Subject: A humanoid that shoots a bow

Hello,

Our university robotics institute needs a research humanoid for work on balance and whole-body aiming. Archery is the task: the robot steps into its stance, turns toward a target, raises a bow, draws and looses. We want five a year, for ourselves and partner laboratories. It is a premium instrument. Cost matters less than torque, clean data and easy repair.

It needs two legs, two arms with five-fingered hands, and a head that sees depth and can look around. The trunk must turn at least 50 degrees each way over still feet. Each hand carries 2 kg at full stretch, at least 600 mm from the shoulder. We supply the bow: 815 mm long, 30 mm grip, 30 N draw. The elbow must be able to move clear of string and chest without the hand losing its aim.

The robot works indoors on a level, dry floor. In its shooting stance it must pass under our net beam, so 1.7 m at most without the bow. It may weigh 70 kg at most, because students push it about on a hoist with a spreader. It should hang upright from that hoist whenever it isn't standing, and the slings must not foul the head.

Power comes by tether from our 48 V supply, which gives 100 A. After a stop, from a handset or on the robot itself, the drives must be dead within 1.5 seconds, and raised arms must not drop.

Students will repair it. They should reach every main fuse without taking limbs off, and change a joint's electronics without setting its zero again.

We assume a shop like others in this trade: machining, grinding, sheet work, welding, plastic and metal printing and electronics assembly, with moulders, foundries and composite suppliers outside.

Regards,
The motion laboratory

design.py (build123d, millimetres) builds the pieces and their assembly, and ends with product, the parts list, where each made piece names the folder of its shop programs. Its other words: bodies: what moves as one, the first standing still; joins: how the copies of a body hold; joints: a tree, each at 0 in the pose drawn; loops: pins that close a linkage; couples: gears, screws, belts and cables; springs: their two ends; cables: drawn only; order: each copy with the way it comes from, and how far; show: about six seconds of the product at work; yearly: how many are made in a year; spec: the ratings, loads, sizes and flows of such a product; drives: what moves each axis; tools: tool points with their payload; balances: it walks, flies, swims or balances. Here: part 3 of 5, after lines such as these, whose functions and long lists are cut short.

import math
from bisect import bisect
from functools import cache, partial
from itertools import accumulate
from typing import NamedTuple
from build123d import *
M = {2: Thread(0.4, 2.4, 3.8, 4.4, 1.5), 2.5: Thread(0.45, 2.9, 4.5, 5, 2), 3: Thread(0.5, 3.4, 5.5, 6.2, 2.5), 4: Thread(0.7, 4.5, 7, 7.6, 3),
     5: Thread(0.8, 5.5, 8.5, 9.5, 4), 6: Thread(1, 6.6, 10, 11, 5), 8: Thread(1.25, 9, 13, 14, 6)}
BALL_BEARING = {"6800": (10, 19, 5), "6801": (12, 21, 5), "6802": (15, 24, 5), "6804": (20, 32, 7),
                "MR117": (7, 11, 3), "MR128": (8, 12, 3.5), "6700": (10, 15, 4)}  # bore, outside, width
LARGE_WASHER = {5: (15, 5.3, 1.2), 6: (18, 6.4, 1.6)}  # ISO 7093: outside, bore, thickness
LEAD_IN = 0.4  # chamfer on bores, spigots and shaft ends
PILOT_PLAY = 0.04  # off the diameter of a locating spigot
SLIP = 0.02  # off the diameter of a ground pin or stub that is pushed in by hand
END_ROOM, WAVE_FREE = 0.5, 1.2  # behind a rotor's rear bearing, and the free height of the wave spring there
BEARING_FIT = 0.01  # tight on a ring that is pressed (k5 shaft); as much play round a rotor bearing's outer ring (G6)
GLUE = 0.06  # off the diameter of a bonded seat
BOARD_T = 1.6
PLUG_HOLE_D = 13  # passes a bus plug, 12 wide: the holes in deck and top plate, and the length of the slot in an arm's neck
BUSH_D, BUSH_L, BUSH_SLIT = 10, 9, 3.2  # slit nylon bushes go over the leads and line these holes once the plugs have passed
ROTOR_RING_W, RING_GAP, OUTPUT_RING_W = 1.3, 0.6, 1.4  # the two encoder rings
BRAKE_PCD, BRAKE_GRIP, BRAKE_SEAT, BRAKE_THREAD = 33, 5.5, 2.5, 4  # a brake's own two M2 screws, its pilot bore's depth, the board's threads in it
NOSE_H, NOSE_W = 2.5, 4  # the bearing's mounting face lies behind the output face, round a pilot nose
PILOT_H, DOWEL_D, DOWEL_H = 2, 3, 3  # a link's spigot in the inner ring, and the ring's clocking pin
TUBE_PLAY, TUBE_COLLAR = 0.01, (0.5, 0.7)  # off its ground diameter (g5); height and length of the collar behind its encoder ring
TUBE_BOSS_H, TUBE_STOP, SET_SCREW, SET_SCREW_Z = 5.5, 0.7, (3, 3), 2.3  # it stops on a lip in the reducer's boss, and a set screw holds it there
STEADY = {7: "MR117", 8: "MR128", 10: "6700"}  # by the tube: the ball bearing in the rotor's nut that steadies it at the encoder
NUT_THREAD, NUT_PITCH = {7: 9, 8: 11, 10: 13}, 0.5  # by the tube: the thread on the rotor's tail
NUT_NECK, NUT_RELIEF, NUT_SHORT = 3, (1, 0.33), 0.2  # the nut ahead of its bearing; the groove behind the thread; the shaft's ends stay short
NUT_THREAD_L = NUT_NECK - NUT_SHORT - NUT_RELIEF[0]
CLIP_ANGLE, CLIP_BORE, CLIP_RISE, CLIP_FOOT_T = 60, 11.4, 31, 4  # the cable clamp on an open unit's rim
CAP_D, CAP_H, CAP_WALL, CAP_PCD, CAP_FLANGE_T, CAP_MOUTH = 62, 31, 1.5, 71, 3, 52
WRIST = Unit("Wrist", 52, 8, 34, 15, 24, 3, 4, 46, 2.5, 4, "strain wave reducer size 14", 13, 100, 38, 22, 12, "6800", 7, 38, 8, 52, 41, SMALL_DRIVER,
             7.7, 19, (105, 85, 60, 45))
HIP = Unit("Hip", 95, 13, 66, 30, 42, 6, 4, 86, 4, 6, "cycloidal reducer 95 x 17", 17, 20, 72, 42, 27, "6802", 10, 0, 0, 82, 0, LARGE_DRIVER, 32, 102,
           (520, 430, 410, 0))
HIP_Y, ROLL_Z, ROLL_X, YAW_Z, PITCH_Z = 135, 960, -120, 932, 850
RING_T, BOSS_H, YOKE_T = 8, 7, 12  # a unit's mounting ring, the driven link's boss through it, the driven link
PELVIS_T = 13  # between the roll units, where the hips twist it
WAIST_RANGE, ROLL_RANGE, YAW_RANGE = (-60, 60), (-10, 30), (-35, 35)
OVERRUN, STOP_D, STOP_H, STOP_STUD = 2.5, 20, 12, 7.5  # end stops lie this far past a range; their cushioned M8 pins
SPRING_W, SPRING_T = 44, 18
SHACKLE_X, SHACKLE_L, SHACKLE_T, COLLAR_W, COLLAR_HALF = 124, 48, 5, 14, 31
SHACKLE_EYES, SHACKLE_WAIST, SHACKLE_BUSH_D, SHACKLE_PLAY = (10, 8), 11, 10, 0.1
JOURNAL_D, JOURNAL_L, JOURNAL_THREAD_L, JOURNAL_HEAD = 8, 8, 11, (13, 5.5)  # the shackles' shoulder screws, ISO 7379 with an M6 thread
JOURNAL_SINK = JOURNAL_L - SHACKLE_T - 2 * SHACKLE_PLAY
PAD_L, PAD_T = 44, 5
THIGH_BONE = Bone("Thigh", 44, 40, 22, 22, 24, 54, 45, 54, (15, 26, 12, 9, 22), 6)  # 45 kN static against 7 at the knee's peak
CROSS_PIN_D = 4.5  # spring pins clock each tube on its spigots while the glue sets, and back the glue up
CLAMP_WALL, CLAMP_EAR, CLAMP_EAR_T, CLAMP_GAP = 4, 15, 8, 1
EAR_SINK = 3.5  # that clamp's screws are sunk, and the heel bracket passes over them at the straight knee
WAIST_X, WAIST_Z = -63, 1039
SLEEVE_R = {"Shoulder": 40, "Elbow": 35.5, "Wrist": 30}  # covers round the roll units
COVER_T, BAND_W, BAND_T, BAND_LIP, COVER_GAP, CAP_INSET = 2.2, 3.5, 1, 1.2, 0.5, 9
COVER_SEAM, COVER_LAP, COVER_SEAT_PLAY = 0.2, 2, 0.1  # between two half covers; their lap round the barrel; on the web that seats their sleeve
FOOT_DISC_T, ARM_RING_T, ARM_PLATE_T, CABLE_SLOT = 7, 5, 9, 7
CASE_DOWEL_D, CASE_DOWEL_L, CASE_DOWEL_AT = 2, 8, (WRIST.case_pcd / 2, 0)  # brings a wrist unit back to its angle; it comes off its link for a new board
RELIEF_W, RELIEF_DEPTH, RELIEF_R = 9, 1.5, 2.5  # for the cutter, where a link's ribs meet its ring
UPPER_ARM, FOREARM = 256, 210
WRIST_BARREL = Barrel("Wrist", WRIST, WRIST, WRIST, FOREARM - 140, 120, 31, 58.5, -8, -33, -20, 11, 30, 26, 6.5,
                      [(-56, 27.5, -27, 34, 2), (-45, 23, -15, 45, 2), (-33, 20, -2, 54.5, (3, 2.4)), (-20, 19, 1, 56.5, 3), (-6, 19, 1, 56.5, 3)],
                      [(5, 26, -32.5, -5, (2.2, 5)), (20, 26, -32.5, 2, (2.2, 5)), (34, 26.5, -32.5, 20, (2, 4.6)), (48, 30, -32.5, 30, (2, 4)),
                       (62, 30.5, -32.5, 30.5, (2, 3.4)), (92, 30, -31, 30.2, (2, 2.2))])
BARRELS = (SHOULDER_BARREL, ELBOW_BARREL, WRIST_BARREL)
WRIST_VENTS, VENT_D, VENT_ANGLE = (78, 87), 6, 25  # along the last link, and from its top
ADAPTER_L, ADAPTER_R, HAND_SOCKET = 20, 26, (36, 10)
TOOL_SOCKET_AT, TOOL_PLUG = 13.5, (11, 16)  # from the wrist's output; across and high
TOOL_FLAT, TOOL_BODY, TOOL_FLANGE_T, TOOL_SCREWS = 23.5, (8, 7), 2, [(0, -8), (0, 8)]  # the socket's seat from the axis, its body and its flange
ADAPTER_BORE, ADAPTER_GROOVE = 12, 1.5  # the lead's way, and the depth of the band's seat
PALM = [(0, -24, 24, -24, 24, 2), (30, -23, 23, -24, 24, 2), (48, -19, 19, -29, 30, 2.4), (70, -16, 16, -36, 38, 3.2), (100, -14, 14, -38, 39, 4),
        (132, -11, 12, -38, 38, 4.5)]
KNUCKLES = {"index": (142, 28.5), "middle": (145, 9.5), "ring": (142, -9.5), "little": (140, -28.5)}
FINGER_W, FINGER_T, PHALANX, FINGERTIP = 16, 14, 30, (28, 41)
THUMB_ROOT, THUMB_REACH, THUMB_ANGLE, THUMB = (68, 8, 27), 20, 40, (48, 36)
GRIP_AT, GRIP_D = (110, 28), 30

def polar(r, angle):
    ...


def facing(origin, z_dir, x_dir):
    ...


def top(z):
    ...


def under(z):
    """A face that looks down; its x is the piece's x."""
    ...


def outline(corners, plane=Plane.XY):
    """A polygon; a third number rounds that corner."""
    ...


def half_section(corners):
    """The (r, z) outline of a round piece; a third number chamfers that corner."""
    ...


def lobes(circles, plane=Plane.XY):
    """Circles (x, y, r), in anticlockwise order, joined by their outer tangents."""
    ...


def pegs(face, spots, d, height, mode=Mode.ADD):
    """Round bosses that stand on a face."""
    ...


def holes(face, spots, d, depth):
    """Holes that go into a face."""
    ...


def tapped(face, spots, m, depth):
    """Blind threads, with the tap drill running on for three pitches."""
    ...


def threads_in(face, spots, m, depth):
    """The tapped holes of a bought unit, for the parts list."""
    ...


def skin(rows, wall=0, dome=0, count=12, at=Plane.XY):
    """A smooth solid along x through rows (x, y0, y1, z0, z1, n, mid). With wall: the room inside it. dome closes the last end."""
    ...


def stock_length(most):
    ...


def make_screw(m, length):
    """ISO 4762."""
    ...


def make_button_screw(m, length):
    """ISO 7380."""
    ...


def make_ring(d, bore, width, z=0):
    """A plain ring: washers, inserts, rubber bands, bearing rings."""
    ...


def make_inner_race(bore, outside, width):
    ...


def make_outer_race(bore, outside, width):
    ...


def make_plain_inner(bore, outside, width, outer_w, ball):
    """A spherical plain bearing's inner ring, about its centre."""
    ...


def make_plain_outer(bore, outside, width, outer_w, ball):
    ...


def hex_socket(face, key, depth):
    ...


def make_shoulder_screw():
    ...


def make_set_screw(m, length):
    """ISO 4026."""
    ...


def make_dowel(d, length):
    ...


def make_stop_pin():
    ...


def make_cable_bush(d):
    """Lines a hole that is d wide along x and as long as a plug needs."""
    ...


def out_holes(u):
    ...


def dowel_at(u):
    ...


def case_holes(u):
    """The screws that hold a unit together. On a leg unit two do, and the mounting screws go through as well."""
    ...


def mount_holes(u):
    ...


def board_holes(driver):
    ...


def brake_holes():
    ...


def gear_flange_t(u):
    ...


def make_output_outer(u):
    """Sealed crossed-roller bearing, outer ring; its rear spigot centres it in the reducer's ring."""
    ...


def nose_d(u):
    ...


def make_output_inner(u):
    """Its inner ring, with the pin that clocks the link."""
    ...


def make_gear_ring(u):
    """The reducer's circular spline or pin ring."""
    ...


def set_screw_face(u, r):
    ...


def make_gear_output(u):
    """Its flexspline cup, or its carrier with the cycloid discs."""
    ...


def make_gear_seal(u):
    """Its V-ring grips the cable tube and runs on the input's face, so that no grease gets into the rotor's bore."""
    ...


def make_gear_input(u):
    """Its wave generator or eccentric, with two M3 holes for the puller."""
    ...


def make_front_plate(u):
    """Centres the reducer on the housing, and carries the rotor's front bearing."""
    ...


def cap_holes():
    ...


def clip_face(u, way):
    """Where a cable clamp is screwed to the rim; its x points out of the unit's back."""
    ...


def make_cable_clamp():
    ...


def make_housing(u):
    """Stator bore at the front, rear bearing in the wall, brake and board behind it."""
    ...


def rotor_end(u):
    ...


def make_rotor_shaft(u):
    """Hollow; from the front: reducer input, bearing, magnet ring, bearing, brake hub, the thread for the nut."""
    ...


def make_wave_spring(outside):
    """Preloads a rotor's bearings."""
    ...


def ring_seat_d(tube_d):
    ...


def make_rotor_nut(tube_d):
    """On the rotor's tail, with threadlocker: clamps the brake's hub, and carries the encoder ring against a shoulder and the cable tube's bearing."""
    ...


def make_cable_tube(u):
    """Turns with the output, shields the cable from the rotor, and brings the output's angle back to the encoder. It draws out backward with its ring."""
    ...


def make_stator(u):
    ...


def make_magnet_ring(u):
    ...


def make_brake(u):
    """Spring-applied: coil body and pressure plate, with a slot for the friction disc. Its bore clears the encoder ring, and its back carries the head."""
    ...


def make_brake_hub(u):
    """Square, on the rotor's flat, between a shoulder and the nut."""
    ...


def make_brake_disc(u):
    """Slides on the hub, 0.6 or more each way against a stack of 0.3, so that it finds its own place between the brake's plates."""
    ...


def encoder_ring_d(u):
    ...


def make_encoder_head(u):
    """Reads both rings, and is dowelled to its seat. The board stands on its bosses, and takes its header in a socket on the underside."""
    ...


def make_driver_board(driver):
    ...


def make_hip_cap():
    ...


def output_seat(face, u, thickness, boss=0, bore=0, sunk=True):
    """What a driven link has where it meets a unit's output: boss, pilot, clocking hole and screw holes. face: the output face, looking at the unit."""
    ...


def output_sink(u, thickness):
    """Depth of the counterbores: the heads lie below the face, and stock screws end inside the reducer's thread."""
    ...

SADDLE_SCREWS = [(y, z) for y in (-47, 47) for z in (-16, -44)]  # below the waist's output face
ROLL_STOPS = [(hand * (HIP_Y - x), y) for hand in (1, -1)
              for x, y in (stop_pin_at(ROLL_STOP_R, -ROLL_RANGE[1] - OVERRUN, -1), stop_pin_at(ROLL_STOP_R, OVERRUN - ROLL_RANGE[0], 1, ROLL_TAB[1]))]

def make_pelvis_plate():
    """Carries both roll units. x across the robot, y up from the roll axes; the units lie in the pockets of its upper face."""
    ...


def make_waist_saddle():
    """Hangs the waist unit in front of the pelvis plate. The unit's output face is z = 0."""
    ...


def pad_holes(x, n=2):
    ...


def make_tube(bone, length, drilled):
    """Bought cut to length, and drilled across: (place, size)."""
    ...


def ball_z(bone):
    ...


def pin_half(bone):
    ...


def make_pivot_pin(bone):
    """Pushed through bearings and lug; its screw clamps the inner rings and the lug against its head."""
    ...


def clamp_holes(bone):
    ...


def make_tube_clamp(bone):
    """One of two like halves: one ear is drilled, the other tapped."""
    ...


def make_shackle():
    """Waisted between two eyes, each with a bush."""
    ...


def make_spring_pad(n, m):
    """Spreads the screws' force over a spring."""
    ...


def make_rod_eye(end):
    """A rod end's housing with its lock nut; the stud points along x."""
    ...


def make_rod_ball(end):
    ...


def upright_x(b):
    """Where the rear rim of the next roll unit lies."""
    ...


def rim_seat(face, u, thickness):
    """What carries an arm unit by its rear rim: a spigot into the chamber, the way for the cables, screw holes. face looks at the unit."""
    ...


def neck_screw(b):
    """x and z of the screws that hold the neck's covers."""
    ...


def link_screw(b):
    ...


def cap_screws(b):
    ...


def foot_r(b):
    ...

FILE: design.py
def make_link(b):
    """From a pitch unit's output to the ring that the next roll unit stands on, ribbed on both sides of its cable slot"""
    x, low, half, r = upright_x(b), b.face - ARM_PLATE_T, b.plate_w / 2, b.after.d / 2
    hub, waist, rib, rib_top = b.unit.hub_d / 2 + 2, b.unit.d / 2, b.rib_w / 2, b.split - 2 * COVER_GAP - COVER_T
    taper, ring = [(0, hub), (waist, half), (waist + 6, rib, 8.5), (waist + 11, rib)], x - b.upright_t
    with BuildPart() as link:
        with BuildSketch(top(low)):
            Circle(hub)
            Rectangle(x, b.plate_w, align=(Align.MIN, Align.CENTER))
        extrude(amount=ARM_PLATE_T)
        extrude(outline([(p[0], -p[1], *p[2:]) for p in taper] + taper[::-1], top(low)), ARM_PLATE_T + NOSE_H - COVER_GAP)
        with BuildSketch(top(low)):
            Rectangle(x, b.rib_w, align=(Align.MIN, Align.CENTER))
            Circle(b.unit.d / 2 + COVER_GAP, mode=Mode.SUBTRACT)
        extrude(amount=rib_top - low)
        pegs(top(b.face), [(0, 0)], nose_d(b.unit) + 2 * COVER_GAP, NOSE_H, Mode.SUBTRACT)
        with BuildSketch(top(low)):
            with Locations(*[(ring - RELIEF_W / 2, way * (rib - RELIEF_DEPTH + half)) for way in (1, -1)]):
                RectangleRounded(RELIEF_W, b.plate_w, RELIEF_R)
        extrude(amount=rib_top - low, mode=Mode.SUBTRACT)
        with BuildSketch(Plane.YZ.offset(ring)):
            Circle(r)
            Rectangle(b.plate_w, -low, align=(Align.CENTER, Align.MAX))
        extrude(amount=b.upright_t)
        output_seat(top(b.face), b.unit, ARM_PLATE_T, bore=10)
        extrude(lobes([(0, 0, CABLE_SLOT / 2), (x - 14, 0, CABLE_SLOT / 2)], top(low)), rib_top - low, mode=Mode.SUBTRACT)
        rim_seat(facing((x, 0, 0), (1, 0, 0), (0, 0, 1)), b.after, b.upright_t + 1)
        holes(top(b.face), cap_screws(b), 2.5, ARM_PLATE_T)
        for way in (1, -1):
            tapped(facing((link_screw(b)[0], way * half, link_screw(b)[1]), (0, way, 0), (1, 0, 0)), [(0, 0)], 2.5, 6.5)
    return link.part


def rows_of(table, mid=None):
    return [(x, -half, half, low, high, n, (low + high) / 2 if mid is None else min(mid, high - 12)) for x, half, low, high, n in table]


def barrel_profile(r, z0, z1, round_top):
    return outline([(0, z0), (r, z0) if round_top else (r, z0, r / 8), (r, z1, r / 8) if round_top else (r, z1), (0, z1)], Plane.XZ)


def cover_boss(at, half):
    """Room that the two screw bosses take inside a pair of covers."""
    return [Solid.make_cylinder(4.5, 60, Plane((at[0], way * half, at[1]), z_dir=(0, way, 0))) for way in (1, -1)]


COVER_GRIP = 3  # under the head of a cover's screw


def cover_screw_holes(at, half):
    for way in (1, -1):
        face = facing((at[0], way * half, at[1]), (0, way, 0), (1, 0, 0))
        pegs(face, [(0, 0)], M[2.5].clear, COVER_GRIP, Mode.SUBTRACT)
        pegs(face.offset(COVER_GRIP), [(0, 0)], 5.4, 60, Mode.SUBTRACT)


def band_groove(r, root, end, lip, seat_r):
    """The end of a sleeve, with the seat of its rubber band. A web under the band sits on the round metal inside, so that no cover turns about its screw."""
    bore, floor, web, inner = r - BAND_T - 2.4, r - BAND_T, root + math.copysign(COVER_T, lip - root), seat_r + COVER_SEAT_PLAY / 2
    revolve(outline([(root, inner), (root, floor), (end, floor), (end, r), (lip, r), (lip, bore), (web, bore), (web, inner)]), Axis.X)


@cache
def neck_shell(name):
    """The barrel round a pitch unit, and the neck that flows into it from the roll joint before."""
    b = next(b for b in BARRELS if b.name == name)
    r, x = SLEEVE_R[b.before.name], COVER_GAP - b.neck_l
    start = [(x + BAND_LIP + BAND_W, r, -r, r, 2)]
    with BuildPart() as room:
        add(skin(rows_of([(x - 1, r, -r, r, 2)] + start + b.neck[:-1] + [(b.neck[-1][0] - 2, *b.neck[-1][1:])]), COVER_T))
        revolve(barrel_profile(b.r - COVER_T, b.split - 1, b.top - COVER_T, True), Axis.Z)
        add(cover_boss(neck_screw(b), b.beam_w / 2), mode=Mode.SUBTRACT)
    with BuildPart() as shell:
        add(skin(rows_of(start + b.neck)))
        revolve(barrel_profile(b.r, b.split + BAND_W, b.top, True), Axis.Z)
        pegs(top(b.split), [(0, 0)], 2 * (b.r - BAND_T), BAND_W)  # the rubber band's seat
        add(room.part, mode=Mode.SUBTRACT)
        band_groove(r, x + BAND_LIP + BAND_W + 1, x + BAND_LIP, x, foot_r(b))
        cover_screw_holes(neck_screw(b), b.beam_w / 2)
    return shell.part


@cache
def link_shell(name):
    """The disc under a barrel, and the sleeve that rises from it round the next roll unit."""
    b = next(b for b in BARRELS if b.name == name)
    r, x, lip = SLEEVE_R[b.after.name], b.link_l - COVER_GAP, b.split - COVER_GAP
    end = [(x - 2 * BAND_W - 0.5, r, -r, r, 2)]
    with BuildPart() as room:
        add(skin(rows_of(b.link + end + [(x + 1, r, -r, r, 2)], 0), COVER_T))
        pegs(top(lip - COVER_T), [(0, 0)], 2 * (b.r + 1 + COVER_T), b.top, Mode.SUBTRACT)  # the wall of the scoop
        revolve(barrel_profile(b.r - COVER_T, b.bottom + COVER_T, b.split + 1, False), Axis.Z)
        add(cover_boss(link_screw(b), b.plate_w / 2), mode=Mode.SUBTRACT)
    with BuildPart() as shell:
        add(skin(rows_of(b.link + end, 0)))
        pegs(top(lip), [(0, 0)], 2 * (b.r + 1), b.top, Mode.SUBTRACT)
        revolve(barrel_profile(b.r, b.bottom, lip, False), Axis.Z)
        add(room.part, mode=Mode.SUBTRACT)
        band_groove(r, end[0][0] - 1, end[0][0] + BAND_W, x, b.after.d / 2)
        cover_screw_holes(link_screw(b), b.plate_w / 2)
        pegs(top(b.bottom - 2), [(0, 0)], 2 * (b.r - CAP_INSET), COVER_T + 5, Mode.SUBTRACT)  # the cap's opening
        if b is WRIST_BARREL:
            out = (0, *polar(1, 90 - VENT_ANGLE))
            pegs(facing((0, 0, 0), out, (1, 0, 0)), [(x, 0) for x in WRIST_VENTS], VENT_D, 2 * r, Mode.SUBTRACT)
    return shell.part


def lap_room(b, neck, more):
    """Where half A reaches into half B: the inner half of the wall, on the barrel's free side. more: half B's clearance."""
    wall = (COVER_T + COVER_SEAM) / 2 - more
    span = (b.split + BAND_W + 1 - more, b.top - wall) if neck else (b.bottom + wall, b.split)
    with BuildPart() as room:
        revolve(barrel_profile(b.r - wall, *span, neck), Axis.Z)
        with Locations(((b.r - more) * (1 if neck else -1), 0)):
            Box(2 * b.r, 2 * (COVER_LAP + more), 4 * b.top, mode=Mode.INTERSECT)
    return room.part


def make_cover(shell, name, half):
    """One half of a shell; half A has the lip of their lap, and half B its rebate."""
    b, whole = next(b for b in BARRELS if b.name == name), shell(name)
    way, lap = 1 if half == "A" else -1, lap_room(b, shell is neck_shell, COVER_SEAM * (half == "B"))
    with BuildPart() as other_side:
        with Locations((0, way * (COVER_SEAM / 2 - b.r))):
            Box(2 * UPPER_ARM, 2 * b.r, 4 * b.top)
        add(lap, mode=Mode.SUBTRACT if half == "A" else Mode.ADD)
    with BuildPart() as cover:
        add(whole)
        add(other_side.part, mode=Mode.SUBTRACT)
    return cover.part


def make_barrel_cap(b):
    """Closes the way to the output screws. The link's underside is z = 0."""
    deep = b.face - ARM_PLATE_T - b.bottom
    with BuildPart() as cap:
        pegs(top(-deep), [(0, 0)], 2 * (b.r - CAP_INSET - 0.3), COVER_T)
        pegs(top(-deep), cap_screws(b), 8, deep)
        holes(top(0), cap_screws(b), M[2.5].clear, COVER_GRIP)
        holes(top(-COVER_GRIP), cap_screws(b), 5.4, deep)
    return cap.part


def hand_screw_faces(r, z):
    return [facing((*polar(r, angle), z), (*polar(1, angle), 0), (0, 0, 1)) for angle in (90, 270)]


TOOL_SOCKET_FACE = facing((-TOOL_FLAT, 0, -TOOL_SOCKET_AT), (-1, 0, 0), (0, 0, -1))
TOOL_FLAT_SPAN = (-ADAPTER_L, TOOL_PLUG[0] / 2 + 0.5 - TOOL_SOCKET_AT)


def make_tool_socket():
    """Pushed in without turning and screwed down by its flange; with the hand's angled plug, whose lead leaves along x."""
    (d, high), (body, deep) = TOOL_PLUG, TOOL_BODY
    with BuildPart() as socket:
        revolve(half_section([(0, -deep), (body / 2, -deep, 0.8), (body / 2, 5), (d / 2, 5), (d / 2, high, 2), (0, high)]), Axis.Z)
        for spot in TOOL_SCREWS:
            extrude(lobes([(0, 0, d / 2), (*spot, 2.5)]), TOOL_FLANGE_T)
        holes(top(TOOL_FLANGE_T), TOOL_SCREWS, M[2].clear, TOOL_FLANGE_T)
        pegs(Plane.YZ, [(0, high - d / 2)], 6, d)
    return socket.part


def make_wrist_adapter():
    """On the last unit's output (z = 0, the unit above); its spigot has the size of the hand's socket."""
    r, (d, deep), groove = SLEEVE_R["Wrist"], HAND_SOCKET, -COVER_GAP - BAND_LIP
    with BuildPart() as adapter:
        revolve(half_section([(ADAPTER_BORE / 2, PILOT_H), ((WRIST.pilot_d - PILOT_PLAY) / 2, PILOT_H, LEAD_IN), ((WRIST.pilot_d - PILOT_PLAY) / 2, 0),
                              (WRIST.hub_d / 2, 0), (WRIST.hub_d / 2, -COVER_GAP), (r, -COVER_GAP), (r, groove), (r - ADAPTER_GROOVE, groove),
                              (r - ADAPTER_GROOVE, groove - BAND_W), (r, groove - BAND_W), (r, -7, LEAD_IN), (ADAPTER_R, -7),
                              (ADAPTER_R, -ADAPTER_L, 1), ((d - PILOT_PLAY) / 2, -ADAPTER_L), ((d - PILOT_PLAY) / 2, 1 - ADAPTER_L - deep, LEAD_IN),
                              (ADAPTER_BORE / 2, 1 - ADAPTER_L - deep)]), Axis.Z)
        holes(top(0), [dowel_at(WRIST)], DOWEL_D, DOWEL_H + 1.5)
        holes(top(0), out_holes(WRIST), M[3].clear, FOOT_DISC_T)
        holes(top(-FOOT_DISC_T), out_holes(WRIST), M[3].sink, ADAPTER_L + deep)
        for face in hand_screw_faces(d / 2, -ADAPTER_L - deep / 2):
            tapped(face, [(0, 0)], 3, 6)
        with Locations((-TOOL_FLAT, 0, TOOL_FLAT_SPAN[1])):
            Box(ADAPTER_R, 2 * ADAPTER_R, ADAPTER_L, align=(Align.MAX, Align.CENTER, Align.MAX), mode=Mode.SUBTRACT)
        holes(TOOL_SOCKET_FACE, [(0, 0)], TOOL_BODY[0] + 0.2, TOOL_FLAT)
        tapped(TOOL_SOCKET_FACE, TOOL_SCREWS, 2, 5)
    return adapter.part


# ---------------------------------------------------------------- hands (bought), drawn as the right one


def lefted(part, side):
    return part if side == "right" else mirror(part, Plane.XZ)


KNUCKLE_R, TONGUE_W, KNUCKLE_PIN = 5.5, 6, 3
PALM_SCREW = (36, 18.5, 10)  # the head of the screw that holds the back of the hand
PALM_SPLIT = (44, 3)  # the rubber palm starts here, and lies beyond this y


def thumb_pocket():
    x, y, z = THUMB_ROOT
    return Solid.make_box(30, 40, 40, Plane((x - 15, y - 13, z - 13)))


def palm_side():
    return Solid.make_box(120, 40, 120, Plane((PALM_SPLIT[0], PALM_SPLIT[1], -60)))


def make_palm(side):
    """Wrist, frame and back of the hand, with six lead-screw actuators inside."""
    with BuildPart() as palm:
        add(skin(PALM))
        add([palm_side(), thumb_pocket()], mode=Mode.SUBTRACT)
        for x, z in KNUCKLES.values():
            extrude(lobes([(PALM[-1][0] - 4, -2, 4.5), (x, 0, KNUCKLE_R)], top(z - TONGUE_W / 2)), TONGUE_W)
            pegs(top(z - FINGER_W / 2), [(x, 0)], KNUCKLE_PIN, FINGER_W)
        for x in (THUMB_ROOT[0] - 17, THUMB_ROOT[0] + 13):
            extrude(lobes([(THUMB_ROOT[1], THUMB_ROOT[2], 4), (-6, THUMB_ROOT[2] - 8, 4)], Plane.YZ.offset(x + (2 if x < THUMB_ROOT[0] else 0))), 2)
        pegs(Plane.YZ.offset(THUMB_ROOT[0] - 15), [THUMB_ROOT[1:]], 4, 30)
        holes(facing((0, 0, 0), (-1, 0, 0), (0, 0, 1)), [(0, 0)], HAND_SOCKET[0], HAND_SOCKET[1])
        for way in (1, -1):
            face = facing((HAND_SOCKET[1] / 2, way * 21, 0), (0, way, 0), (1, 0, 0))
            holes(face, [(0, 0)], M[3].clear, 4)
            pegs(face, [(0, 0)], M[3].sink, 8, Mode.SUBTRACT)
        head = facing((PALM_SCREW[0], -PALM_SCREW[1], PALM_SCREW[2]), (0, -1, 0), (1, 0, 0))
        pegs(head, [(0, 0)], M[2].sink, 8, Mode.SUBTRACT)
        hex_socket(head, M[2].key, 1)
    return lefted(palm.part, side)


def make_palm_pad(side):
    with BuildPart() as pad:
        add(skin(PALM))
        add(palm_side(), mode=Mode.INTERSECT)
        add(thumb_pocket(), mode=Mode.SUBTRACT)
    return lefted(pad.part, side)


def make_phalanx(length, width, thick, tongue=True):
    """A finger segment: a fork at its root, and a tongue with its pin at the next joint."""
    with BuildPart() as bone:
        body_l = length - KNUCKLE_R - 2.5 if tongue else length
        extrude(outline([(-thick / 2, -thick / 2, thick / 2 - 0.2), (body_l, -thick / 2, 3), (body_l, thick / 2, 5 if tongue else 3),
                         (-thick / 2, thick / 2, thick / 2 - 0.2)], top(-width / 2)), width)
        fillet(bone.faces().filter_by(Plane.XY).edges(), 2.5)
        with Locations((KNUCKLE_R + 3, 0)):
            Box(2 * thick, thick + 2, TONGUE_W + 0.4, align=(Align.MAX, Align.CENTER, Align.CENTER), mode=Mode.SUBTRACT)
        Cylinder(KNUCKLE_PIN / 2 + 0.03, width, mode=Mode.SUBTRACT)
        if tongue:
            extrude(lobes([(body_l - 4, 0, 4), (length, 0, KNUCKLE_R)], top(-TONGUE_W / 2)), TONGUE_W)
            pegs(top(-width / 2 + 1), [(length, 0)], KNUCKLE_PIN, width - 2)
    return bone.part


def make_fingertip(length, r):
    """Rubber, along x."""
    with BuildPart() as tip:
        revolve(outline([(0, 0), (length, 0), (length, r - 1.5, r - 2), (0, r)]), Axis.X)
    return tip.part


def make_thumb_base():
    """Swings about x; the thumb bends about the pin at its end."""
    with BuildPart() as base:
        pegs(Plane.YZ.offset(-12.5), [(0, 0)], 19, 25)
        extrude(lobes([(0, 4, 7), (0, THUMB_REACH, KNUCKLE_R)], Plane.XZ.offset(-TONGUE_W / 2)), TONGUE_W)
        pegs(Plane.XZ.offset(-9), [(0, THUMB_REACH)], KNUCKLE_PIN, 18)
        holes(Plane.YZ.offset(13), [(0, 0)], 4.06, 26)
    return base.part


# ---------------------------------------------------------------- the toy bow (a prop): x toward the target, z up, the grip at the origin

RISER_UP = [(44, 0, 19), (62, -5, 19), (85, -13, 19), (116, -22, 17), (154, -12, 20), (187, -14, 9)]  # z, x, half depth
RISER_DOWN = [(-42, 10, 20), (-56, 25, 22), (-72, 34, 18), (-90, 38, 11)]
LIMBS = {"upper": [(-14, 187), (-30, 237), (-58, 300), (-86, 364), (-96, 410), (-95, 450)],
         "lower": [(38, -90), (44, -145), (43, -215), (45, -291), (55, -332), (67, -358)]}
SIGHT_AT, NOCK_L = (-5, 75), 16
RISER_HALF, FLUTE_W, FLUTE_DEPTH = 11, 7, 2.5
FLUTES = [((-22, 98), (-27, 116)), ((-27, 116), (-20, 156)), ((-12, 98), (-16, 116)), ((-16, 116), (-8, 150)), ((12, -50), (29, -76))]  # between its ribs
LIMB_CATCHES, CATCH_R = [(1, 164), (48, -68)], 7


def make_riser():
    with BuildPart() as riser:
        Cylinder(GRIP_D / 2, 92)
        for table in (RISER_UP, RISER_DOWN[::-1]):
            add(skin([(z, -RISER_HALF, RISER_HALF, x - half, x + half, 3.5) for z, x, half in table], count=8, at=facing((0, 0, 0), (1, 0, 0), (0, 0, 1))))
        for way in (1, -1):
            for a, b in FLUTES:
                extrude(lobes([(*a, FLUTE_W / 2), (*b, FLUTE_W / 2)], Plane.XZ.offset(way * RISER_HALF)), FLUTE_DEPTH, both=True, mode=Mode.SUBTRACT)
        pegs(Plane.XZ.offset(-4), LIMB_CATCHES, 2 * CATCH_R, 8)
    return riser.part


def make_bow_limb(which):
    points = LIMBS[which]
    with BuildPart() as limb:
        add(skin([(z, -9 + k, 9 - k, x - 6 + 0.5 * k, x + 6 - 0.5 * k, 3) for k, (x, z) in enumerate(points)][::1 if which == "upper" else -1], count=8,
                 at=facing((0, 0, 0), (1, 0, 0), (0, 0, 1))))
    return limb.part

def make_bow_nock():
    with BuildPart() as nock:
        revolve(half_section([(0, 0), (5, 0), (5, NOCK_L, 2), (0, NOCK_L)]), Axis.Z)
    return nock.part


def make_bow_sight():
    x, z = SIGHT_AT
    with BuildPart() as sight:
        pegs(Plane.XZ.offset(RISER_HALF), [(x, z)], 36, 6)
        pegs(Plane.XZ.offset(RISER_HALF), [(x, z)], 20, 11)  # its knob
        extrude(lobes([(x, z, 7), (x + 68, z + 6, 7)], Plane.XZ.offset(12)), 4)
        extrude(lobes([(x + 62, z + 52, 6), (x + 77, z - 30, 6)], Plane.XZ.offset(10)), 8)
        extrude(lobes([(x + 65, z + 38, 3), (x + 82, z + 45, 4)], Plane.XZ.offset(12)), 4)
    return sight.part


# ---------------------------------------------------------------- parts list and placing

pieces, makers, places, bodies = {}, {}, {}, {"pelvis": []}
joins, joints, couples, loops, drives, tools, springs, groups, order, cables = [], [], [], [], [], [], [], [], [], []
X, Y, Z, FLIP = Vector(1, 0, 0), Vector(0, 1, 0), Vector(0, 0, 1), Rot(180, 0, 0)
AL6061, AL7075, STEEL, NYLON = "aluminium 6061-T6", "aluminium 7075-T6", "alloy steel 42CrMo4", "PA12"
BRIGHT, BLACK, WHITE, CARBON = "aluminium", "#1b1b1d paint", "#f4f1f0 paint", "#232426 plastic"


def made(name, maker, material, finish, **more):
    makers[name], pieces[name] = maker, {"folder": name.lower().replace(" ", "_"), "material": material, "finish": finish, **more}
    return name


def bought(name, maker, sold_as, **more):
    makers[name], pieces[name] = maker, {"bought": sold_as, **more}
    return name


def put(piece, place, body):
    places.setdefault(piece, []).append(place)
    name = f"{piece}-{len(places[piece])}"
    bodies.setdefault(body, []).append(name)
    return name


def copies(piece):
    shape = makers[piece]()
    return [place * shape for place in places[piece]]


def point(frame, *xyz):
    return [round(v, 4) for v in (frame * Pos(*xyz)).position]


def way(frame, direction):
    return [round(v, 6) for v in (frame * Pos(direction)).position - frame.position]


def step(names, frame=None, direction=Z, travel=0):
    names = [names] if isinstance(names, str) else list(names)
    return {"put": names, "from": way(frame, direction), "travel": travel} if travel else {"put": names}


def group(name, steps):
    groups.append({"group": name, "steps": steps})
    return "@" + name


def screws(frame, spots, m, length, body, button=False, past=None):
    """Screws whose heads bear on the frame's z = 0, and the step that puts them in. past: the last of their way out, where the axis is blocked.
    All are set with medium threadlocker"""
    kind, standard, maker = ("Button screw", "ISO7380", make_button_screw) if button else ("Screw", "ISO4762", make_screw)
    piece = bought(f"{kind} M{m}x{length}", partial(maker, m, length), f"{standard} M{m}x{length}", finish="blackened steel")
    names = [put(piece, frame * Pos(*spot), body) for spot in spots]
    return {"put": names, "path": [way(frame, Z * max(length + 2 * m, 28)), list(past)]} if past else step(names, frame, Z, length + 1)


def join(kind, first, *others):
    joins.extend([first, other, kind] for other in others)


def hinge(name, on, moves, frame, span=None, direction=Z, kind="hinge"):
    joints.append({"name": name, "type": kind, "on": on, "moves": moves, "at": point(frame, 0, 0, 0), "axis": way(frame, direction),
                   **({"range": list(span)} if span else {})})


def ring_grams(d, bore, width, density):
    return round(math.pi / 4000 * (d ** 2 - bore ** 2) * width * density, 1)


def ball_bearing(code, frame, outer_body, inner_body):
    """Sealed on both sides."""
    sizes, thin = BALL_BEARING[code], code in STEADY.values()
    sold_as = f"thin-section ball bearing {code}-ZZ, {' x '.join(map(str, sizes))}" if thin else f"BEARING {code}"
    look = {"material": "bearing steel 100Cr6", "finish": "steel", "grams": ring_grams(sizes[1], sizes[0], sizes[2], 4.6) / 2} if thin else {}
    return [put(bought(f"Bearing {code} {ring} ring", partial(maker, *sizes), sold_as, **look), frame, body)
            for ring, maker, body in (("outer", make_outer_race, outer_body), ("inner", make_inner_race, inner_body))]


def large_washer(m, frame, body):
    piece = bought(f"Large washer M{m}", partial(make_ring, *LARGE_WASHER[m]), f"large washer ISO 7093 M{m}", material="stainless steel 304", finish="steel",
                   grams=round(0.4 * m))
    return step(put(piece, frame, body), frame, Z, 5)


def stop_pins(frame, spots, body):
    """Screwed into the underside of the frame's z = 0."""
    piece = bought("Stop pin", make_stop_pin, f"screw-in stop pin M8, head {STOP_D} x {STOP_H} in a polyurethane jacket", material="steel C45",
                   finish="black rubber", grams=20, threads=[{"male": True, "d": 8, "pitch": M[8].pitch, "from": [0, 0, 0], "to": [0, 0, -STOP_STUD]}])
    return step([put(piece, frame * Pos(*spot) * FLIP, body) for spot in spots], frame, -Z, STOP_STUD + 1)


def unit_pieces(u):
    """The parts list of one size of joint unit."""
    bearing_g, gear_g, motor_g, brake_g = u.grams
    bore, steel, driver = BALL_BEARING[u.race][0], {"material": STEEL, "finish": "steel"}, u.driver
    bearing = f"sealed crossed-roller output bearing {u.pilot_d} x {u.d} x {u.bearing_w}"
    gear, reducer, race_d = f"sealed {u.gear}, {u.ratio}:1, input bore H6", f"{u.name}{u.duty} reducer", BALL_BEARING[u.race][1]
    motor = f"frameless brushless motor {u.stator_d} x {u.stator_w}, 48 V"
    brake, encoder = f"spring-applied brake {u.brake_d} x {u.brake_w}, 48 V 4 W", f"dual magnetic ring encoder {driver.encoder_d} x {bore}, 17 bit, 3.3 V"
    thread = {"d": NUT_THREAD[u.tube_d], "pitch": NUT_PITCH}
    magnetic = lambda name, *sizes: bought(f"{name} encoder ring {bore}", partial(make_ring, *sizes), encoder, material="ferrite", finish="dark grey plastic",
                                           grams=ring_grams(*sizes, 4.9))
    found = {
        "outer": bought(f"{u.name} output bearing outer ring", partial(make_output_outer, u), bearing, grams=0.5 * bearing_g, **steel),
        "inner": bought(f"{u.name} output bearing inner ring", partial(make_output_inner, u), bearing, grams=0.5 * bearing_g, **steel),
        "ring": bought(f"{reducer} ring", partial(make_gear_ring, u), gear, grams=round(0.5 * gear_g), **steel),
        "cup": bought(f"{reducer} output", partial(make_gear_output, u), gear, grams=round((0.35 if "strain" in u.gear else 0.45) * gear_g),
                      threads=threads_in(under(u.bearing_w), out_holes(u), u.out_screw, gear_flange_t(u))
                      + threads_in(set_screw_face(u, u.pilot_d / 2), [(0, 0)], SET_SCREW[0], (u.pilot_d - u.tube_d) / 2), **steel),
        "input": bought(f"{reducer} input", partial(make_gear_input, u), gear, grams=round((0.15 if "strain" in u.gear else 0.05) * gear_g), **steel),
        "seal": bought(f"{reducer} seal", partial(make_gear_seal, u), gear, material="rubber NBR", finish="black rubber", grams=0.3),
        "wave": bought(f"Wave spring {race_d}", partial(make_wave_spring, race_d),
                       f"wave washer for a bore of {race_d}, {WAVE_FREE} high when free, 25 N at {END_ROOM}",
                       material="spring steel", finish="blackened steel", grams=0.2),
        "set screw": bought("Set screw M{}x{}".format(*SET_SCREW), partial(make_set_screw, *SET_SCREW), "ISO4026 M{}x{}".format(*SET_SCREW),
                            finish="blackened steel"),
        "nut": made(f"Rotor nut M{thread['d']}", partial(make_rotor_nut, u.tube_d), "stainless steel 303", "steel",
                    threads=[{"male": False, **thread, "from": [0, 0, 0], "to": [0, 0, NUT_NECK]}]),
        "plate": made(f"{u.name} front plate", partial(make_front_plate, u), AL6061, BRIGHT),
        "housing": made(f"{u.name} housing", partial(make_housing, u), AL6061, BLACK if u.brake_w else BRIGHT),
        "stator": bought(f"{u.name} stator", partial(make_stator, u), motor, grams=0.78 * motor_g, material="copper", finish="copper"),
        "magnet": bought(f"{u.name} magnet ring", partial(make_magnet_ring, u), motor, grams=0.22 * motor_g, **steel),
        "shaft": made(f"{u.name} rotor shaft", partial(make_rotor_shaft, u), STEEL, "steel",
                      threads=[{"male": True, **thread, "from": [0, 0, rotor_end(u)], "to": [0, 0, rotor_end(u) - NUT_THREAD_L]}]),
        "tube": made(f"{u.name} cable tube", partial(make_cable_tube, u), "stainless steel 304", "steel"),
        "head": bought(f"Encoder head {bore}", partial(make_encoder_head, u), encoder, grams=1.5 * driver.encoder_w, material="PBT-GF30",
                       finish="black plastic"),
        "rotor ring": magnetic("Rotor", encoder_ring_d(u), ring_seat_d(u.tube_d), ROTOR_RING_W),
        "output ring": magnetic("Output", encoder_ring_d(u), u.tube_d + GLUE, OUTPUT_RING_W),
        "board": made(f"{driver.name} driver board", partial(make_driver_board, driver), "FR4", "#1f7a3a plastic")}
    if u.brake_w:
        found["brake"] = bought(f"{u.name} brake", partial(make_brake, u), brake, grams=brake_g - 6, **steel,
                                threads=threads_in(top(u.encoder_z), board_holes(driver), driver.screw, BRAKE_THREAD))
        found["hub"] = bought(f"{u.name} brake hub", partial(make_brake_hub, u), brake, grams=3, **steel)
        found["disc"] = bought(f"{u.name} brake disc", partial(make_brake_disc, u), brake, grams=3, **steel)
    if not u.chamber_d:
        found["cap"] = made("Hip cap", make_hip_cap, AL6061, BRIGHT)
    return found


def joint_unit(u, name, at, out, case_body, out_body, axis, span, speed, reverse=False, peak=None):
    """Places a unit, its case by at and its output by out, with its axis, rotor and drive. reverse: the case is on the link that moves."""
    part, rotor, driver = unit_pieces(u), f"{name} rotor", u.driver
    c = {key: put(part[key], at, case_body) for key in ("housing", "stator", "plate", "ring", "outer", "brake") if key in part}
    c |= {key: put(part[key], out, out_body) for key in ("inner", "cup", "seal", "tube")}
    c |= {key: put(part[key], at, rotor) for key in ("shaft", "magnet", "input", "hub", "disc") if key in part}
    c["head"], c["board"] = put(part["head"], at * Pos(0, 0, u.encoder_z), case_body), put(part["board"], at * Pos(0, 0, u.board_z), case_body)
    c["nut"], c["rotor ring"] = put(part["nut"], at * Pos(0, 0, u.nut_z), rotor), put(part["rotor ring"], at * Pos(0, 0, u.ring_z), rotor)
    c["output ring"] = put(part["output ring"], out * Pos(0, 0, u.output_ring_z), out_body)
    c["set screw"] = put(part["set screw"], out * set_screw_face(u, (u.tube_d - TUBE_PLAY) / 2 + SET_SCREW[1]).location, out_body)
    c["wave"] = put(part["wave"], at * Pos(0, 0, u.rear_race_z + u.race_w), case_body)
    steady = ball_bearing(STEADY[u.tube_d], at * Pos(0, 0, u.nut_z + NUT_NECK), rotor, out_body)
    front, rear = (ball_bearing(u.race, at * Pos(0, 0, z), case_body, rotor) for z in (u.gear_end - 0.5, u.rear_race_z))
    join("glue", c["housing"], c["stator"])
    join("glue", c["shaft"], c["magnet"])
    join("glue", c["nut"], c["rotor ring"])
    join("glue", c["tube"], c["output ring"])
    join("press", c["nut"], steady[0])
    join("press", c["shaft"], c["input"])  # up to a shoulder; the flat carries the torque
    join("press", c["shaft"], front[1], rear[1])  # the outer rings slide into their seats, and the rear one floats on the wave spring
    springs.append({"copy": c["wave"], **{end: [case_body, point(at, 0, 0, u.rear_race_z + u.race_w + z)] for end, z in (("from", 0), ("to", END_ROOM))}})
    far, head_z = u.length + 10, NOSE_H + u.case_screw + 0.2
    spindle = group(rotor, [step(c["shaft"]), step(c["magnet"], at, Z, far), step(front, at, -Z, far), step(rear, at, Z, far)])
    nut = group(f"{rotor} nut", [step(c["nut"]), step(steady, at, Z, 10), step(c["rotor ring"], at, Z, 10)])
    tube = group(f"{name} cable tube", [step(c["tube"]), step(c["output ring"], at, -Z, far)])
    board_top = u.board_z + BOARD_T
    # Flange sealant closes the faces between front plate, reducer and output bearing. In the reverse order a unit comes apart without breaking a bond.
    steps = [step(c["housing"]), step(c["stator"], at, -Z, far), step(c["wave"], at, -Z, far), step(spindle, at, -Z, far), step(c["plate"], at, -Z, 30),
             step([c["ring"], c["cup"], c["input"], c["seal"]], at, -Z, 30)]
    if u is WRIST:
        dowel = put(bought("Case dowel", partial(make_dowel, CASE_DOWEL_D + BEARING_FIT, CASE_DOWEL_L), f"ISO2338 {CASE_DOWEL_D}x{CASE_DOWEL_L}"),
                    at * Pos(*CASE_DOWEL_AT, u.length - CASE_DOWEL_L / 2), case_body)
        join("press", c["housing"], dowel)
        steps.insert(1, step(dowel, at, Z, 10))
    if u.brake_w:
        steps += [step([c["brake"], c["disc"], c["hub"]], at, Z, 30), screws(at * Pos(0, 0, u.brake_z + BRAKE_GRIP), brake_holes(), 2, 10, case_body)]
    steps += [step(nut, at, Z, 25), step(tube, at, Z, far), step(c["set screw"], out, X, u.pilot_d / 2), step([c["outer"], c["inner"]], at, -Z, 10),
              screws(at * Pos(0, 0, head_z) * FLIP, case_holes(u), u.case_screw, stock_length(u.housing_z + 2.5 * u.case_screw - 0.5 - head_z), case_body),
              step(c["head"], at, Z, 20), step(c["board"], at, Z, 15),
              screws(at * Pos(0, 0, board_top), board_holes(driver), driver.screw,
                     stock_length(board_top - u.encoder_z + (BRAKE_THREAD if u.brake_w else u.race_w + 1) - 0.5), case_body)]
    if "cap" in part:
        steps += [step(put(part["cap"], at * Pos(0, 0, u.length), case_body), at, Z, 20),
                  screws(at * Pos(0, 0, u.length + CAP_FLANGE_T), cap_holes(), 3, 6, case_body)]
    on, moves = (out_body, case_body) if reverse else (case_body, out_body)
    hinge(name, on, moves, at, span, axis)
    hinge(rotor, case_body, rotor, at, None, axis)
    couples.append({"follows": rotor, "drive": name, "ratio": u.ratio if reverse else -u.ratio, "between": [c["input"], c["cup"]], "unit": True})
    drives.append({"joint": name, "by": [c["stator"], c["magnet"]], "rated": u.rated, "peak": peak or u.peak, "speed": speed, "brake": bool(u.brake_w)})
    units[name] = u, at, case_body
    return group(f"{name} unit", steps)


def output_screws(u, out, body, thickness, sunk=True, past=None):
    z = (output_sink(u, thickness) if sunk else 0) - thickness
    return screws(out * Pos(0, 0, z) * FLIP, out_holes(u), u.out_screw, stock_length(u.bearing_w + gear_flange_t(u) - 0.5 - z), body, past=past)


def mounting_screws(u, at, body):
    z = NOSE_H - RING_T + u.case_screw
    return screws(at * Pos(0, 0, z) * FLIP, mount_holes(u), u.case_screw, stock_length(u.housing_z + 2.5 * u.case_screw - 0.5 - z), body)


def rim_screws(u, at, body, grip=ARM_RING_T, past=None):
    length = stock_length(grip + 2.5 * u.case_screw - 0.5)
    straight = screws(at * Pos(0, 0, u.length + grip), mount_holes(u), u.case_screw, length, body, button=True)
    return {"put": straight["put"], "path": [way(at, Z * (length + 1)), past]} if past else straight


def place_bush(d, frame, body, host, path=None):
    """Lines a cable hole, from the frame's z = 0 down. path: its way out, if that isn't straight up."""
    bush = put(bought(f"Cable bush {d}", partial(make_cable_bush, d), f"slit nylon cable bush for a hole {PLUG_HOLE_D} x {d}, {BUSH_L} long",
                      material="PA66", finish="black plastic", grams=0.2), frame, body)
    join("glue", host, bush)
    return {"put": [bush], "path": [way(frame, move) for move in path]} if path else step(bush, frame, Z, 12)


frames, units = {}, {}  # for the cables
WORLD = Location()


# ---------------------------------------------------------------- pelvis and legs


def place_pelvis():
    plate = facing((ROLL_X - NOSE_H + RING_T, 0, ROLL_Z), -X, -Y).location
    order.append(step(put(made("Pelvis plate", make_pelvis_plate, AL7075, BRIGHT), plate, "pelvis")))
    order.append(stop_pins(plate, ROLL_STOPS, "pelvis"))
    saddle = Pos(WAIST_X, 0, WAIST_Z)
    at = saddle * FLIP
    waist = [step(put(made("Waist saddle", make_waist_saddle, AL7075, BRIGHT), saddle, "pelvis")),
             step(joint_unit(HIP, "waist", at, at, "pelvis", "torso", -Z, WAIST_RANGE, 180), at, Z, 80), mounting_screws(HIP, at, "pelvis")]
    order.append(step(group("waist", waist), WORLD, X, 30))
    order.append(screws(plate * Pos(0, WAIST_Z - ROLL_Z, PELVIS_T), SADDLE_SCREWS, 6, 25, "pelvis"))
    return plate


def place_pivot(bone, frame, fork_body, lug_body, fork):
    """With the lug in the fork, two bearings are pressed in from outside, and the pin goes through all; frame: z outward."""
    half, code, steps = pin_half(bone), f"GE{bone.bearing[0]}", []
    pin = put(made(f"{bone.name} pivot pin", partial(make_pivot_pin, bone), STEEL, "steel"), frame, lug_body)
    for turn in (frame, frame * FLIP):
        rings = [put(bought(f"Bearing {code} {ring} ring", partial(maker, *bone.bearing), f"spherical plain bearing {code}-C, PTFE lined",
                            material="bearing steel 100Cr6", finish=finish), turn * Pos(0, 0, ball_z(bone)), body)
                 for ring, maker, finish, body in (("outer", make_plain_outer, "blackened steel", fork_body), ("inner", make_plain_inner, "steel", lug_body))]
        join("press", fork, rings[0])
        steps.append(step(rings, turn, Z, 15))
    back = frame * FLIP * Pos(0, 0, half)
    return [*steps, step(pin, frame, Z, 2 * half + 3), large_washer(bone.screw, back, lug_body),
            screws(back * Pos(0, 0, LARGE_WASHER[bone.screw][2]), [(0, 0)], bone.screw, 2 * bone.screw, lug_body, button=True)]


def place_clamp(bone, frame, body, tube):
    halves = [put(made(f"{bone.name} tube clamp", partial(make_tube_clamp, bone), AL6061, BLACK), turn, body) for turn in (frame, frame * FLIP)]
    join("clamp", tube, *halves)
    head_z = CLAMP_EAR_T - (EAR_SINK if bone is THIGH_BONE else 0)
    return [step(halves[0], frame, Z, 30), step(halves[1], frame, -Z, 30),
            *[screws(turn * Pos(0, 0, head_z), clamp_holes(bone), 4, stock_length(head_z + CLAMP_EAR_T), body) for turn in (frame, frame * FLIP)]]


def place_tube(bone, frame, start, end, body, ends, drilled=(), upper=None):
    """A tube bonded and pinned on the spigots of its two ends. upper: the first end's sizes, if they differ. Gives the tube, and the step of its pins."""
    spots, length = ((upper or bone).spigot / 2, end - start - bone.spigot / 2), stock_length(bone.d + 2 * CLAMP_WALL * (bone is THIGH_BONE))
    tube = put(bought(f"{bone.name} tube", partial(make_tube, bone, end - start, [*drilled, *((z, CROSS_PIN_D) for z in spots)]),
                      f"carbon fibre tube {bone.d} x {bone.bore}, {end - start} long, cross-drilled", material="carbon fibre", finish=CARBON,
                      grams=round(0.00155 * math.pi / 4 * (bone.d ** 2 - bone.bore ** 2) * (end - start))), frame * Plane.YZ.offset(start).location, body)
    piece = bought(f"Cross pin {CROSS_PIN_D}x{length}", partial(make_ring, CROSS_PIN_D + SLIP, CROSS_PIN_D - 2, length, -length / 2),
                   f"slotted pin ISO 8752 {CROSS_PIN_D} x {length}", material="stainless steel 304", finish="steel", grams=round(0.085 * length))
    pins = [put(piece, frame * Pos(start + z, 0, 0), body) for z in spots]
    join("glue", tube, *ends)
    for host, pin in zip(ends, pins):
        join("press", host, pin)
    return tube, step(pins, frame, Z, length + 5)


def place_rod(name, maker, look, end, balls, body):
    """A rod between two balls, each (frame, body)."""
    a, b = (frame.position for frame, _ in balls)
    along, side = (b - a).normalized(), Vector(way(balls[0][0], Z))
    square = (side - along * side.dot(along)).normalized()
    steps, sold_as = [step(put(made(name, maker, *look), facing((a + b) / 2, along, square).location, body))], f"rod end M{end.bore} with lock nut, ISO 12240-4"
    stud = [{"male": True, "d": end.bore, "pitch": M[end.bore].pitch, "from": [end.neck, 0, 0], "to": [end.stud, 0, 0]}]
    for (frame, ball_body), inward in zip(balls, (along, -along)):
        eye = facing(frame.position, square, inward).location
        both = [put(bought(f"Rod end M{end.bore}", partial(make_rod_eye, end), sold_as, material="steel C45", finish="zinc steel", grams=4 * end.bore - 6,
                           threads=stud), eye, body),
                put(bought(f"Rod end ball M{end.bore}", partial(make_rod_ball, end), sold_as, material="bearing steel 100Cr6", finish="steel", grams=end.bore),
                    frame, ball_body)]
        steps.append(step(both, eye, -X, 25))
    return group(body, steps)


def place_cable_clamp(name, turn):
    """Takes the pull of the hanging leads off an open unit's plug."""
    u, at, body = units[name]
    frame = frames[f"{name} clamp"] = at * clip_face(u, turn).location
    piece = bought("Cable clamp", make_cable_clamp, "screw-on cable clamp 11, a latching cord grip", material="PA66", finish="black plastic", grams=3)
    return [step(put(piece, frame, body), frame, Z, 10), screws(frame * Pos(0, 0, CLIP_FOOT_T), [(0, 0)], 3, 8, body, button=True)]


def place_spring(name, maker, span, frame, pad_x, n, m, lengths, tip_x, body):
    """A leaf spring on its seat. Gives the steps of its root, and those of its tip."""
    sold_as = f"unidirectional glass-epoxy leaf spring {SPRING_W} x {SPRING_T}, {span[1] - span[0]} long, drilled"
    spring = put(bought(name, maker, sold_as, material="glass-epoxy laminate", finish=CARBON, grams=round(0.00185 * SPRING_W * SPRING_T * (span[1] - span[0]))),
                 frame, body)
    steps = []
    for pad, x, count, size, long in ((f"{name} pad", pad_x, n, m, lengths[0]), ("Spring tip pad", tip_x, 1, 5, lengths[1])):
        at = frame * Pos(x, 0, SPRING_T)
        steps.append([step(put(made(pad, partial(make_spring_pad, count, size), AL6061, BLACK if count == 2 else BRIGHT), at, body), at, Z, 10),
                      screws(at * Pos(0, 0, PAD_T), pad_holes(0, count), size, long, body, button=True)])
    return [step(spring, frame, Z, 20), *steps[0]], steps[1]


def place_shackle(at, body):
    """It swings on two bushes, round shoulder screws that are sunk and tight in collar and shoe."""
    eyes, frame = [(0, 0), (SHACKLE_L, 0)], at * Pos(0, 0, SHACKLE_PLAY)
    shackle = put(made("Shackle", make_shackle, AL7075, BRIGHT), frame, body)
    bush = bought("Shackle bush", partial(make_ring, SHACKLE_BUSH_D + SLIP, JOURNAL_D, SHACKLE_T),
                  f"steel-backed PTFE bush {JOURNAL_D} x {SHACKLE_BUSH_D} x {SHACKLE_T}", material="steel C45", finish="zinc steel", grams=1)
    thread = [{"male": True, "d": 6, "pitch": M[6].pitch, "from": [0, 0, -JOURNAL_L], "to": [0, 0, -JOURNAL_L - JOURNAL_THREAD_L]}]
    screw = bought("Shoulder screw", make_shoulder_screw, f"shoulder screw ISO 7379 {JOURNAL_D} x {JOURNAL_L}, M6", material=STEEL, finish="blackened steel",
                   grams=10, threads=thread)
    bushes = [put(bush, frame * Pos(*eye), body) for eye in eyes]
    join("press", shackle, *bushes)
    return [step(group(shackle.lower(), [step(shackle), step(bushes, at, Z, 10)]), at, Z, 10),
            step([put(screw, at * Pos(*eye, JOURNAL_L - JOURNAL_SINK), body) for eye in eyes], at, Z, 20)]
